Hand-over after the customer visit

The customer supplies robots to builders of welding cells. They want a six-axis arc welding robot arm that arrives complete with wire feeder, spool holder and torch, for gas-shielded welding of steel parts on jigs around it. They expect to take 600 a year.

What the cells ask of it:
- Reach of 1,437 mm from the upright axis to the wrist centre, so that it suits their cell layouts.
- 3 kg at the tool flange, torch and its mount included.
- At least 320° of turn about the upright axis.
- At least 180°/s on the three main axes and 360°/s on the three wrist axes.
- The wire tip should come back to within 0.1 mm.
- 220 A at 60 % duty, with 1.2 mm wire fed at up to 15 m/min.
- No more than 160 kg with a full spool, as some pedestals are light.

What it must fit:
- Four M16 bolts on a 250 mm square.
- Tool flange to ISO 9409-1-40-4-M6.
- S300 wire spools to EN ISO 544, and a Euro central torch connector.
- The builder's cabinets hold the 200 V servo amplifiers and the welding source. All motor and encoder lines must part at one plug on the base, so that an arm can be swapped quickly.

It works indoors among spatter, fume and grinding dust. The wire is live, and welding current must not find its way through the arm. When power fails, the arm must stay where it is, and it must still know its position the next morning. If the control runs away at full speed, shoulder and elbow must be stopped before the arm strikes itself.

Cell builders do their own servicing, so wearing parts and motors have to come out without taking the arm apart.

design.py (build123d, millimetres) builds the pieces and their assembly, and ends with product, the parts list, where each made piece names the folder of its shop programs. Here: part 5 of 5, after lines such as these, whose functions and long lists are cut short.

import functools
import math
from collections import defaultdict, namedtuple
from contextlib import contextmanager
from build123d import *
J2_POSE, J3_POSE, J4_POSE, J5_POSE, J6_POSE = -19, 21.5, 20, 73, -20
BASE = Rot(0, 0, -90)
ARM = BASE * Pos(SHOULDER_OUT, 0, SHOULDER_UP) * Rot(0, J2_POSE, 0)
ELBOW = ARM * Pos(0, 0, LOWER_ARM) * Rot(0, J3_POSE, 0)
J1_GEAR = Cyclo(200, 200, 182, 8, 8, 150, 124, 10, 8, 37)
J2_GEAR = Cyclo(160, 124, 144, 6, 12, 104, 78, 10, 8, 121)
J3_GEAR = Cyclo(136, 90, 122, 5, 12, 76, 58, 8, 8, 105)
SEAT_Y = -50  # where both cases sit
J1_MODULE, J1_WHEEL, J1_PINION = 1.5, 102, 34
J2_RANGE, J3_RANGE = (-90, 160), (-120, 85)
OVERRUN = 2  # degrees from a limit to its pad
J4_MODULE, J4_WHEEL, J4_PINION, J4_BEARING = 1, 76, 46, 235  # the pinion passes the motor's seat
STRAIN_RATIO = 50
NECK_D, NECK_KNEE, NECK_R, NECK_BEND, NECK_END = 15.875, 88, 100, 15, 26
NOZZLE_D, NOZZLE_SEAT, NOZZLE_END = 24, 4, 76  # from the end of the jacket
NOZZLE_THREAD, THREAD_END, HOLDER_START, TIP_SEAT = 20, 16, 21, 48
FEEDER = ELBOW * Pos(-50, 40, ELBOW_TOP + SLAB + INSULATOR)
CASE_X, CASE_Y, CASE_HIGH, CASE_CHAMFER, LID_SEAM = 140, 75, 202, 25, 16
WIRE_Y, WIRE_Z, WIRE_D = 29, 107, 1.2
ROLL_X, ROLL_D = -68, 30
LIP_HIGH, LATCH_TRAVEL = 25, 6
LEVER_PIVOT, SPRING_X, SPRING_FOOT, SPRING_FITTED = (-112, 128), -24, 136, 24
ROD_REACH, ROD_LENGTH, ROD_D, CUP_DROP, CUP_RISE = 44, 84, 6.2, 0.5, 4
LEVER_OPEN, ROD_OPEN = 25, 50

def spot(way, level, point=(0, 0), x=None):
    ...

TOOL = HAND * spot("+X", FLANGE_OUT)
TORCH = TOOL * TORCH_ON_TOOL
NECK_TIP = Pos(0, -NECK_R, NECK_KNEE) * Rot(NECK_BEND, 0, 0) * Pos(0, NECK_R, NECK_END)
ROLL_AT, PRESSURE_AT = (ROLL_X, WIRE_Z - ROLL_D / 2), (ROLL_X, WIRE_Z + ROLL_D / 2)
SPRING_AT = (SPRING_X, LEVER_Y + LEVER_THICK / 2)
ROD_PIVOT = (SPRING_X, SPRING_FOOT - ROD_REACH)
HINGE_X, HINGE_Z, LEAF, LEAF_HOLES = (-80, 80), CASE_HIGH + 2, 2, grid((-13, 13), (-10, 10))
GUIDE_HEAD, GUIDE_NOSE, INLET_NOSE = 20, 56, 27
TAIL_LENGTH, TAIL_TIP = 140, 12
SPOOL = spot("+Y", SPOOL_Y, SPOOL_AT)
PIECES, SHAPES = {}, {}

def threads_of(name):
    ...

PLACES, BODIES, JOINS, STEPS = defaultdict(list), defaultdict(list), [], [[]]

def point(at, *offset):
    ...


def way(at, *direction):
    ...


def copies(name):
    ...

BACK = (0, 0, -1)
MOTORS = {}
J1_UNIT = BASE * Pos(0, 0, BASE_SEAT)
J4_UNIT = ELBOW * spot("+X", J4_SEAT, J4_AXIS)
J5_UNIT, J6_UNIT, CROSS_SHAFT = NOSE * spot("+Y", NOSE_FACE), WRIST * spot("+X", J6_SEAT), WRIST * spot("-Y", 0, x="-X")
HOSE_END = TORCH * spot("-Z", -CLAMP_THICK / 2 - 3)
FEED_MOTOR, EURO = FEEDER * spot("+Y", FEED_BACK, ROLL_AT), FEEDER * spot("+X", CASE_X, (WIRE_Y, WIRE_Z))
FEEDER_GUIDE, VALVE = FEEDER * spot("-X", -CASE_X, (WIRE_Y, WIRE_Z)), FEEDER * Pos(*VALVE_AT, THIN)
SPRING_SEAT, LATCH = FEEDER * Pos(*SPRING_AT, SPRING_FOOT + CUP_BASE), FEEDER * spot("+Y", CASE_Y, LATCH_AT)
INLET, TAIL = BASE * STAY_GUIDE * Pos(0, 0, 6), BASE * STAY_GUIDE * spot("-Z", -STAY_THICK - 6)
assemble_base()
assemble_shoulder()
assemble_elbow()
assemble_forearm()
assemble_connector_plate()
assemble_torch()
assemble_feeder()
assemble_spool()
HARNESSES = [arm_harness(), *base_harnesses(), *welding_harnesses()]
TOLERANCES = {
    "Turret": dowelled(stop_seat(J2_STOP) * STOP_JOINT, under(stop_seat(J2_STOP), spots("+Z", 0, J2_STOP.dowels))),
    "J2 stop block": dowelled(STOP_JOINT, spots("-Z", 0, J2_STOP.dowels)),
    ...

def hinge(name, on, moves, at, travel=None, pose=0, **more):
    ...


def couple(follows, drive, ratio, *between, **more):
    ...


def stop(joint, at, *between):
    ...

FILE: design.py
def lead(body, frame, *place, along=None):
    return [body, point(frame, *place), way(frame, *(along or (0, 0, 1)))]


RATINGS = {"J1": (340, 860, 225), "J2": (385, 1000, 215), "J3": (160, 490, 225), "J4": (35, 98, 425), "J5": (16, 34, 425), "J6": (5.4, 18, 625)}  # N m rated and peak, degrees a second
SEAM = [(-30, 43, -23, 4, -9, -17), (-11, 32, -9, -9, -20, 4), (11, 32, -9, -31, -20, 36), (30, 43, -23, -44, -9, 57)]  # a straight, level weld of 800 mm
ARM_GRAMS, WELDING_GEAR_GRAMS = 110000, 19700  # the welding gear's mass is an estimate

if __name__ == "__main__":
    assembly = Compound(children=[
        *copies("Base"),  # Base
        *copies("Screw M6x12"),  # Screw M6x12
        *copies("Lock washer M6"),  # Lock washer M6
        *copies("J1 cable tube"),  # J1 cable tube
        *copies("O ring 62x2"),  # O ring 62x2
        *copies("J1 reducer carrier"),  # J1 reducer carrier
        *copies("J1 reducer case"),  # J1 reducer case
        *copies("J1 reducer input"),  # J1 reducer input
        *copies("J1 centre gear"),  # J1 centre gear
        *copies("Screw M5x20"),  # Screw M5x20
        *copies("O ring 165x2"),  # O ring 165x2
        *copies("Turret"),  # Turret
        *copies("Lip seal 56"),  # Lip seal 56
        *copies("Screw M8x65"),  # Screw M8x65
        *copies("Screw M10x30"),  # Screw M10x30
        *copies("J1 tube boot"),  # J1 tube boot
        *copies("Grease plug"),  # Grease plug
        *copies("Dowel 16x36"),  # Dowel 16x36
        *copies("J2 stop block"),  # J2 stop block
        *copies("J2 stop pad"),  # J2 stop pad
        *copies("Screw M10x35"),  # Screw M10x35
        *copies("Eyebolt"),  # Eyebolt
        *copies("O ring 111x1.5"),  # O ring 111x1.5
        *copies("Large motor stator"),  # Large motor stator
        *copies("Large motor rotor"),  # Large motor rotor
        *copies("Large motor encoder"),  # Large motor encoder
        *copies("Key 6x20"),  # Key 6x20
        *copies("J1 pinion"),  # J1 pinion
        *copies("End washer M6"),  # End washer M6
        *copies("Screw M8x25"),  # Screw M8x25
        *copies("Cable hood"),  # Cable hood
        *copies("Clinch nut M5"),  # Clinch nut M5
        *copies("Cable hanger"),  # Cable hanger
        *copies("Screw M5x10"),  # Screw M5x10
        *copies("Cable clip 11"),  # Cable clip 11
        *copies("Screw M5x8"),  # Screw M5x8
        *copies("Screw M5x30"),  # Screw M5x30
        *copies("Cable clip 24"),  # Cable clip 24
        *copies("Screw M5x12"),  # Screw M5x12
        *copies("O ring 126x2"),  # O ring 126x2
        *copies("J2 reducer case"),  # J2 reducer case
        *copies("J2 reducer carrier"),  # J2 reducer carrier
        *copies("J2 reducer input gear"),  # J2 reducer input gear
        *copies("Screw M6x30"),  # Screw M6x30
        *copies("O ring 36x2"),  # O ring 36x2
        *copies("Lower arm"),  # Lower arm
        *copies("Heavy washer M10"),  # Heavy washer M10
        *copies("Core plug"),  # Core plug
        *copies("Elbow housing"),  # Elbow housing
        *copies("O ring 92x2"),  # O ring 92x2
        *copies("J3 reducer case"),  # J3 reducer case
        *copies("J3 reducer carrier"),  # J3 reducer carrier
        *copies("J3 reducer input gear"),  # J3 reducer input gear
        *copies("O ring 81x1.5"),  # O ring 81x1.5
        *copies("J3 motor stator"),  # J3 motor stator
        *copies("J3 motor rotor"),  # J3 motor rotor
        *copies("J3 motor encoder"),  # J3 motor encoder
        *copies("Key 5x20"),  # Key 5x20
        *copies("Screw M6x20"),  # Screw M6x20
        *copies("J4 reducer case"),  # J4 reducer case
        *copies("J4 reducer output"),  # J4 reducer output
        *copies("J4 wave generator"),  # J4 wave generator
        *copies("Screw M4x35"),  # Screw M4x35
        *copies("J4 gear"),  # J4 gear
        *copies("Screw M3x12"),  # Screw M3x12
        *copies("J4 seal ring"),  # J4 seal ring
        *copies("Lip seal 85"),  # Lip seal 85
        *copies("Screw M4x12"),  # Screw M4x12
        *copies("Dowel 5x12"),  # Dowel 5x12
        *copies("J4 gear cover"),  # J4 gear cover
        *copies("J4 cable tube"),  # J4 cable tube
        *copies("J4 guard tube"),  # J4 guard tube
        *copies("Guard bush"),  # Guard bush
        *copies("J4 motor stator"),  # J4 motor stator
        *copies("J4 motor rotor"),  # J4 motor rotor
        *copies("J4 motor encoder"),  # J4 motor encoder
        *copies("Key 4x12"),  # Key 4x12
        *copies("J4 pinion"),  # J4 pinion
        *copies("End washer M4"),  # End washer M4
        *copies("Screw M4x10"),  # Screw M4x10
        *copies("Screw M4x14"),  # Screw M4x14
        *copies("Set screw M8x8"),  # Set screw M8x8
        *copies("Dowel 12x36"),  # Dowel 12x36
        *copies("J3 stop block"),  # J3 stop block
        *copies("J3 stop pad"),  # J3 stop pad
        *copies("Screw M8x30"),  # Screw M8x30
        *copies("Cable clip 8"),  # Cable clip 8
        *copies("Elbow bracket"),  # Elbow bracket
        *copies("Elbow guard"),  # Elbow guard
        *copies("Guard shim"),  # Guard shim
        *copies("Screw M5x35"),  # Screw M5x35
        *copies("Heavy washer M8"),  # Heavy washer M8
        *copies("Screw M8x35"),  # Screw M8x35
        *copies("Forearm"),  # Forearm
        *copies("Lip seal 25"),  # Lip seal 25
        *copies("Cable bush"),  # Cable bush
        *copies("Set screw M6x5"),  # Set screw M6x5
        *copies("Heavy washer M5"),  # Heavy washer M5
        *copies("Wrist base"),  # Wrist base
        *copies("Screw M5x25"),  # Screw M5x25
        *copies("Wrist housing"),  # Wrist housing
        *copies("Mitre gear"),  # Mitre gear
        *copies("Cross shaft"),  # Cross shaft
        *copies("Bearing 688 outer ring"),  # Bearing 688 outer ring
        *copies("Bearing 688 inner ring"),  # Bearing 688 inner ring
        *copies("Key 2x6"),  # Key 2x6
        *copies("Set screw M3x3"),  # Set screw M3x3
        *copies("J6 reducer case"),  # J6 reducer case
        *copies("J6 reducer output"),  # J6 reducer output
        *copies("J6 wave generator"),  # J6 wave generator
        *copies("J6 housing"),  # J6 housing
        *copies("Tool flange"),  # Tool flange
        *copies("Screw M3x10"),  # Screw M3x10
        *copies("J5 reducer case"),  # J5 reducer case
        *copies("J5 reducer output"),  # J5 reducer output
        *copies("J5 wave generator"),  # J5 wave generator
        *copies("Screw M4x20"),  # Screw M4x20
        *copies("Preload washer"),  # Preload washer
        *copies("Large pulley"),  # Large pulley
        *copies("Key 2x12"),  # Key 2x12
        *copies("Small pulley"),  # Small pulley
        *copies("Pulley flange"),  # Pulley flange
        *copies("Set screw M4x6"),  # Set screw M4x6
        *copies("Wrist motor stator"),  # Wrist motor stator
        *copies("Wrist motor rotor"),  # Wrist motor rotor
        *copies("Wrist motor encoder"),  # Wrist motor encoder
        *copies("Motor plate"),  # Motor plate
        *copies("Screw M3x8"),  # Screw M3x8
        *copies("J5 belt"),  # J5 belt
        *copies("J6 belt"),  # J6 belt
        *copies("Belt cover"),  # Belt cover
        *copies("Belt gasket"),  # Belt gasket
        *copies("Cover spacer"),  # Cover spacer
        *copies("Forearm cover"),  # Forearm cover
        *copies("Forearm gasket"),  # Forearm gasket
        *copies("Connector plate"),  # Connector plate
        *copies("Clinch nut M4"),  # Clinch nut M4
        *copies("Base bracket"),  # Base bracket
        *copies("Board spacer"),  # Board spacer
        *copies("Encoder board"),  # Encoder board
        *copies("Screw M3x6"),  # Screw M3x6
        *copies("Cable clip 14"),  # Cable clip 14
        *copies("Main socket"),  # Main socket
        *copies("Battery box"),  # Battery box
        *copies("Cell"),  # Cell
        *copies("Battery lid"),  # Battery lid
        *copies("Screw M6x16"),  # Screw M6x16
        *copies("Nut M6"),  # Nut M6
        *copies("Cable clip 27"),  # Cable clip 27
        *copies("Dowel 6x10"),  # Dowel 6x10
        *copies("Torch spacer"),  # Torch spacer
        *copies("Spacer screw"),  # Spacer screw
        *copies("Torch arm"),  # Torch arm
        *copies("Screw M6x55"),  # Screw M6x55
        *copies("Dowel 4x10"),  # Dowel 4x10
        *copies("Neck conductor"),  # Neck conductor
        *copies("Neck sleeve"),  # Neck sleeve
        *copies("Torch neck"),  # Torch neck
        *copies("Neck collar"),  # Neck collar
        *copies("Nozzle seat"),  # Nozzle seat
        *copies("Nozzle insulator"),  # Nozzle insulator
        *copies("Tip holder"),  # Tip holder
        *copies("Torch body"),  # Torch body
        *copies("Key 3x8"),  # Key 3x8
        *copies("Torch bush"),  # Torch bush
        *copies("Hose nut"),  # Hose nut
        *copies("Hose boot"),  # Hose boot
        *copies("Hose ferrule"),  # Hose ferrule
        *copies("Contact tip"),  # Contact tip
        *copies("Gas nozzle"),  # Gas nozzle
        *copies("Torch clamp"),  # Torch clamp
        *copies("Feeder bracket"),  # Feeder bracket
        *copies("Screw M8x20"),  # Screw M8x20
        *copies("Feeder case"),  # Feeder case
        *copies("Case angle"),  # Case angle
        *copies("Socket doubler"),  # Socket doubler
        *copies("Clinch nut M3"),  # Clinch nut M3
        *copies("Screw M4x8"),  # Screw M4x8
        *copies("Standoff"),  # Standoff
        *copies("Insulator"),  # Insulator
        *copies("Screw M6x8"),  # Screw M6x8
        *copies("Cable gland M16"),  # Cable gland M16
        *copies("Gland nut M16"),  # Gland nut M16
        *copies("Cable gland M25"),  # Cable gland M25
        *copies("Gland nut M25"),  # Gland nut M25
        *copies("Feeder board"),  # Feeder board
        *copies("Gas valve"),  # Gas valve
        *copies("Feeder partition"),  # Feeder partition
        *copies("Feed plate"),  # Feed plate
        *copies("Guide post"),  # Guide post
        *copies("Cleat saddle"),  # Cleat saddle
        *copies("Cleat screw"),  # Cleat screw
        *copies("Feed motor"),  # Feed motor
        *copies("Feed motor shaft"),  # Feed motor shaft
        *copies("Screw M5x16"),  # Screw M5x16
        *copies("Drive roll"),  # Drive roll
        *copies("Lever bush"),  # Lever bush
        *copies("Wave washer"),  # Wave washer
        *copies("Pressure lever"),  # Pressure lever
        *copies("Roll axle"),  # Roll axle
        *copies("Bearing 6200 outer ring"),  # Bearing 6200 outer ring
        *copies("Bearing 6200 inner ring"),  # Bearing 6200 inner ring
        *copies("Roll washer"),  # Roll washer
        *copies("Washer M5"),  # Washer M5
        *copies("Nut M5"),  # Nut M5
        *copies("Tension rod"),  # Tension rod
        *copies("Shoulder screw"),  # Shoulder screw
        *copies("Spring cup"),  # Spring cup
        *copies("Pressure spring"),  # Pressure spring
        *copies("Tension nut"),  # Tension nut
        *copies("Dowel 5x20"),  # Dowel 5x20
        *copies("Euro socket"),  # Euro socket
        *copies("Euro socket core"),  # Euro socket core
        *copies("Screw M3x16"),  # Screw M3x16
        *copies("Nut M3"),  # Nut M3
        *copies("Cable lug"),  # Cable lug
        *copies("Screw M8x16"),  # Screw M8x16
        *copies("Conical washer M8"),  # Conical washer M8
        *copies("Washer M8"),  # Washer M8
        *copies("Cleat cap"),  # Cleat cap
        *copies("Cleat washer"),  # Cleat washer
        *copies("Euro plug"),  # Euro plug
        *copies("Nut M12"),  # Nut M12
        *copies("Wire guide"),  # Wire guide
        *copies("Latch frame"),  # Latch frame
        *copies("Latch bolt"),  # Latch bolt
        *copies("Feeder lid"),  # Feeder lid
        *copies("Hinge case leaf"),  # Hinge case leaf
        *copies("Hinge lid leaf"),  # Hinge lid leaf
        *copies("Hinge screw"),  # Hinge screw
        *copies("Spool stay"),  # Spool stay
        *copies("Spool axle"),  # Spool axle
        *copies("Screw M10x20"),  # Screw M10x20
        *copies("Wire inlet"),  # Wire inlet
        *copies("Inlet tube"),  # Inlet tube
        *copies("Inlet tip"),  # Inlet tip
        *copies("Friction washer"),  # Friction washer
        *copies("Spool hub"),  # Spool hub
        *copies("Driving pin"),  # Driving pin
        *copies("Thrust washer"),  # Thrust washer
        *copies("Brake spring"),  # Brake spring
        *copies("Spring guide"),  # Spring guide
        *copies("Brake nut"),  # Brake nut
        *copies("Spool"),  # Spool
        *copies("Wire coil"),  # Wire coil
        *copies("Hub nut"),  # Hub nut
    ])

    product = {
        "name": "Six-axis arc welding robot",
        "yearly": 600,
        "pieces": {name: {**entry, **threads_of(name)} for name, entry in PIECES.items()},
        "bodies": dict(BODIES),
        "joins": JOINS,
        "tolerances": TOLERANCES,
        "joints": [
            hinge("J1", "base", "turret", J1_UNIT * Pos(0, 0, 35), (-180, 180)),
            hinge("J2", "turret", "lower arm", ARM * spot("+Y", SEAT_Y - 5), J2_RANGE, J2_POSE),
            hinge("J3", "lower arm", "elbow", ELBOW * spot("+Y", SEAT_Y - 5), J3_RANGE, J3_POSE),
            hinge("J4", "elbow", "forearm", J4_UNIT * Pos(0, 0, 15), (-190, 190), J4_POSE),
            hinge("J5", "forearm", "wrist", J5_UNIT * Pos(0, 0, 13), (-140, 140), J5_POSE),
            hinge("J6", "wrist", "hand", J6_UNIT * Pos(0, 0, 24), (-360, 360), J6_POSE),  # J4 to J6 as on the bare arm; an outside torch cable allows less
            hinge("J1 input", "turret", "J1 input", J1_UNIT * Pos(0, 0, 35)),
            hinge("J4 input", "elbow", "J4 input", J4_UNIT),
            hinge("J5 input", "forearm", "J5 input", J5_UNIT),
            hinge("J6 input", "wrist", "J6 input", J6_UNIT),
            hinge("cross shaft", "wrist", "cross shaft", CROSS_SHAFT * Pos(0, 0, 22)),
            *(hinge(f"{axis} rotor", on, f"{axis} rotor", MOTORS[axis][1]) for axis, on in zip(RATINGS, ("turret", "turret", "elbow", "elbow", "forearm", "forearm"))),
            hinge("wire feed", "elbow", "drive roll", FEED_MOTOR),
            hinge("pressure lever", "elbow", "pressure lever", FEEDER * spot("-Y", SPRING_AT[1], LEVER_PIVOT), (0, LEVER_OPEN), after={"tensioner": ROD_OPEN}, holds_by=["Wave washer-1", "Pressure lever-1"]),
            hinge("tensioner", "elbow", "tensioner", FEEDER * spot("+Y", SPRING_AT[1], ROD_PIVOT), (0, ROD_OPEN), holds_by=["Spring cup-1", "Pressure lever-1"]),
            {"name": "spring cup", "type": "slide", "on": "tensioner", "moves": "spring cup", "at": point(SPRING_SEAT), "axis": way(SPRING_SEAT), "range": [-CUP_DROP, CUP_RISE], "after": {"tensioner": ROD_OPEN}},
            hinge("pressure roll", "pressure lever", "pressure roll", FEEDER * spot("+Y", WIRE_Y, PRESSURE_AT)),
            hinge("feeder lid", "elbow", "lid", FEEDER * spot("+X", HINGE_X[0], (LID_SEAM, HINGE_Z)), (0, 180), after={"lid latch": LATCH_TRAVEL}, holds_by=["Latch bolt-1", "Feeder case-1"]),
            {"name": "lid latch", "type": "slide", "on": "lid", "moves": "latch bolt", "at": point(LATCH, 0, 0, -5), "axis": way(LATCH, 0, -1, 0), "range": [0, LATCH_TRAVEL],
             "holds_by": ["Latch bolt-1", "Latch frame-1"]},  # the latch's own spring shoots the bolt
            hinge("spool", "turret", "spool", BASE * SPOOL * Pos(0, 0, 30), holds_by=["Friction washer-1", "Spool hub-1"]),
        ],
        "couples": [
            couple("J1 input", "J1", -J1_GEAR.ratio, "J1 reducer input-1", "J1 reducer carrier-1", unit=True),
            couple("J1 rotor", "J1 input", J1_WHEEL / J1_PINION, "J1 pinion-1", "J1 centre gear-1"),
            couple("J2 rotor", "J2", -J2_GEAR.ratio, "J2 reducer input gear-1", "J2 reducer carrier-1", unit=True),
            couple("J3 rotor", "J3", J3_GEAR.ratio, "J3 reducer input gear-1", "J3 reducer carrier-1", unit=True),
            couple("J4 input", "J4", -STRAIN_RATIO, "J4 wave generator-1", "J4 reducer output-1", unit=True),
            couple("J4 rotor", "J4 input", -J4_WHEEL / J4_PINION, "J4 pinion-1", "J4 gear-1"),
            couple("J5 input", "J5", -STRAIN_RATIO, "J5 wave generator-1", "J5 reducer output-1", unit=True),
            couple("J5 rotor", "J5 input", None, "Small pulley-2", "Large pulley-1", belt="J5 belt-1"),
            couple("J6 input", "J6", -STRAIN_RATIO, "J6 wave generator-1", "J6 reducer output-1", unit=True),
            couple("cross shaft", "J6 input", -1, "Mitre gear-1", "Mitre gear-2"),
            couple("J6 rotor", "cross shaft", None, "Small pulley-3", "Small pulley-1", belt="J6 belt-1"),
            couple("pressure roll", "wire feed", None, "Bearing 6200 outer ring-1", "Drive roll-1", friction=True),  # by the wire between them
        ],
        "drives": [
            *({"joint": axis, "by": MOTORS[axis][2][:2], "rated": rated, "peak": peak, "speed": speed, "brake": True, **({"with": "J5"} if axis == "J6" else {})} for axis, (rated, peak, speed) in RATINGS.items()),
            {"joint": "wire feed", "by": ["Feed motor-1", "Feed motor shaft-1"], "rated": 3, "peak": 6, "speed": 1200},
        ],
        "tools": [{"on": "Tool flange-1", "at": point(TOOL), "payload_kg": 3}],
        "stops": [*(stop(axis, end + side * OVERRUN - pose, "Lower arm-1", f"{axis} stop pad-{pad}")
                    for axis, travel, pose, pads in (("J2", J2_RANGE, J2_POSE, (2, 1)), ("J3", J3_RANGE, J3_POSE, (1, 2))) for end, side, pad in zip(travel, (-1, 1), pads)),
                  stop("pressure lever", 0, "Bearing 6200 outer ring-1", "Drive roll-1"),  # without wire; the wire lifts the lever by 0.4 degrees
                  stop("pressure lever", LEVER_OPEN, "Pressure lever-1", "Dowel 5x20-1"),
                  stop("tensioner", 0, "Tension rod-1", "Pressure lever-1"),
                  stop("tensioner", ROD_OPEN, "Tension rod-1", "Dowel 5x20-2"),
                  stop("spring cup", -CUP_DROP, "Spring cup-1", "Tension rod-1"),
                  stop("spring cup", CUP_RISE, "Spring cup-1", "Tension nut-1"),
                  stop("feeder lid", 180, "Hinge lid leaf-1", "Hinge case leaf-1")],
        "followers": [{"joint": "spring cup", "between": ["Spring cup-1", "Pressure lever-1"], "toward": -1}],
        "springs": [{"copy": "Pressure spring-1", "from": ["spring cup", point(SPRING_SEAT)], "to": ["tensioner", point(SPRING_SEAT, 0, 0, SPRING_FITTED)]}],
        "harnesses": HARNESSES,
        "cables": [  # the welding wire and its conduits; the first, the torch cable, also carries current and gas from Euro plug to hose nut
            {"d": 32, "finish": "black rubber", "through": [lead("elbow", EURO, 0, 0, 228), lead("forearm", BASE, 560, 52, 1422, along=(1, -0.1, 0)), lead("forearm", BASE, 715, 32, 1412, along=(0.85, 0, -0.5)),
                                                            lead("wrist", BASE, 768, 42, 1295, along=(0, 0.15, -1)), lead("hand", HOSE_END, 0, 0, 177.5, along=BACK)]},
            {"d": 4, "finish": "steel", "through": [lead("hand", HOSE_END, 0, 0, 177, along=BACK), lead("hand", TORCH, 0, 0, NECK_KNEE),  # the torch cable's liner
                                                    lead("hand", TORCH * NECK_TIP, 0, 0, -NECK_END), lead("hand", TORCH * NECK_TIP, 0, 0, TIP_SEAT - 8)]},
            {"d": 12, "finish": "black rubber", "through": [lead("turret", INLET, 0, 0, GUIDE_HEAD), lead("turret", BASE, -645, 155, 670, along=(-0.7, -0.5, 0.4)), lead("turret", BASE, -825, -85, 820, along=(-0.3, -0.6, 0.7)),  # cut to 1800; its ends are never more than 1600 apart
                                                            lead("lower arm", BASE, -845, -215, 1035, along=(0.2, -0.2, 1)), lead("elbow", BASE, -655, -75, 1365, along=(0.7, 0.4, 0.6)), lead("elbow", FEEDER_GUIDE, 0, 0, GUIDE_HEAD, along=BACK)]},
            {"d": WIRE_D, "finish": "copper", "through": [lead("turret", BASE * SPOOL, -88, 58, 86, along=(-0.55, -0.83, 0)), lead("turret", TAIL, 0, 0, TAIL_LENGTH + TAIL_TIP - 3, along=BACK)]},
            {"d": WIRE_D, "finish": "copper", "through": [lead("elbow", FEEDER_GUIDE, 0, 0, 2 - GUIDE_NOSE, along=BACK), lead("elbow", EURO, 0, 0, ROLL_X + 15 - CASE_X)]},
        ],
        "order": STEPS[0],
        "show": [
            {"move": dict(zip(RATINGS, SEAM[0])), "seconds": 1.3},
            *({"move": {**dict(zip(RATINGS, pose)), "wire feed": 720 * k, "spool": 100 * k}, "seconds": 1.2, "steady": True} for k, pose in enumerate(SEAM[1:], 1)),
            {"move": dict.fromkeys(RATINGS, 0), "seconds": 1.3},
        ],
        "stands": False,
        "mounted": ["Base-1"],
        "spec": {"grams": ARM_GRAMS + WELDING_GEAR_GRAMS,
                 "flows": [{"of": "shielding gas", "bar": 0.2, "in": point(HOSE_END, 0, 0, 10), "out": point(TORCH * NECK_TIP, 5.5, 0, NOZZLE_END - 4), "bore": 2}]},
    }
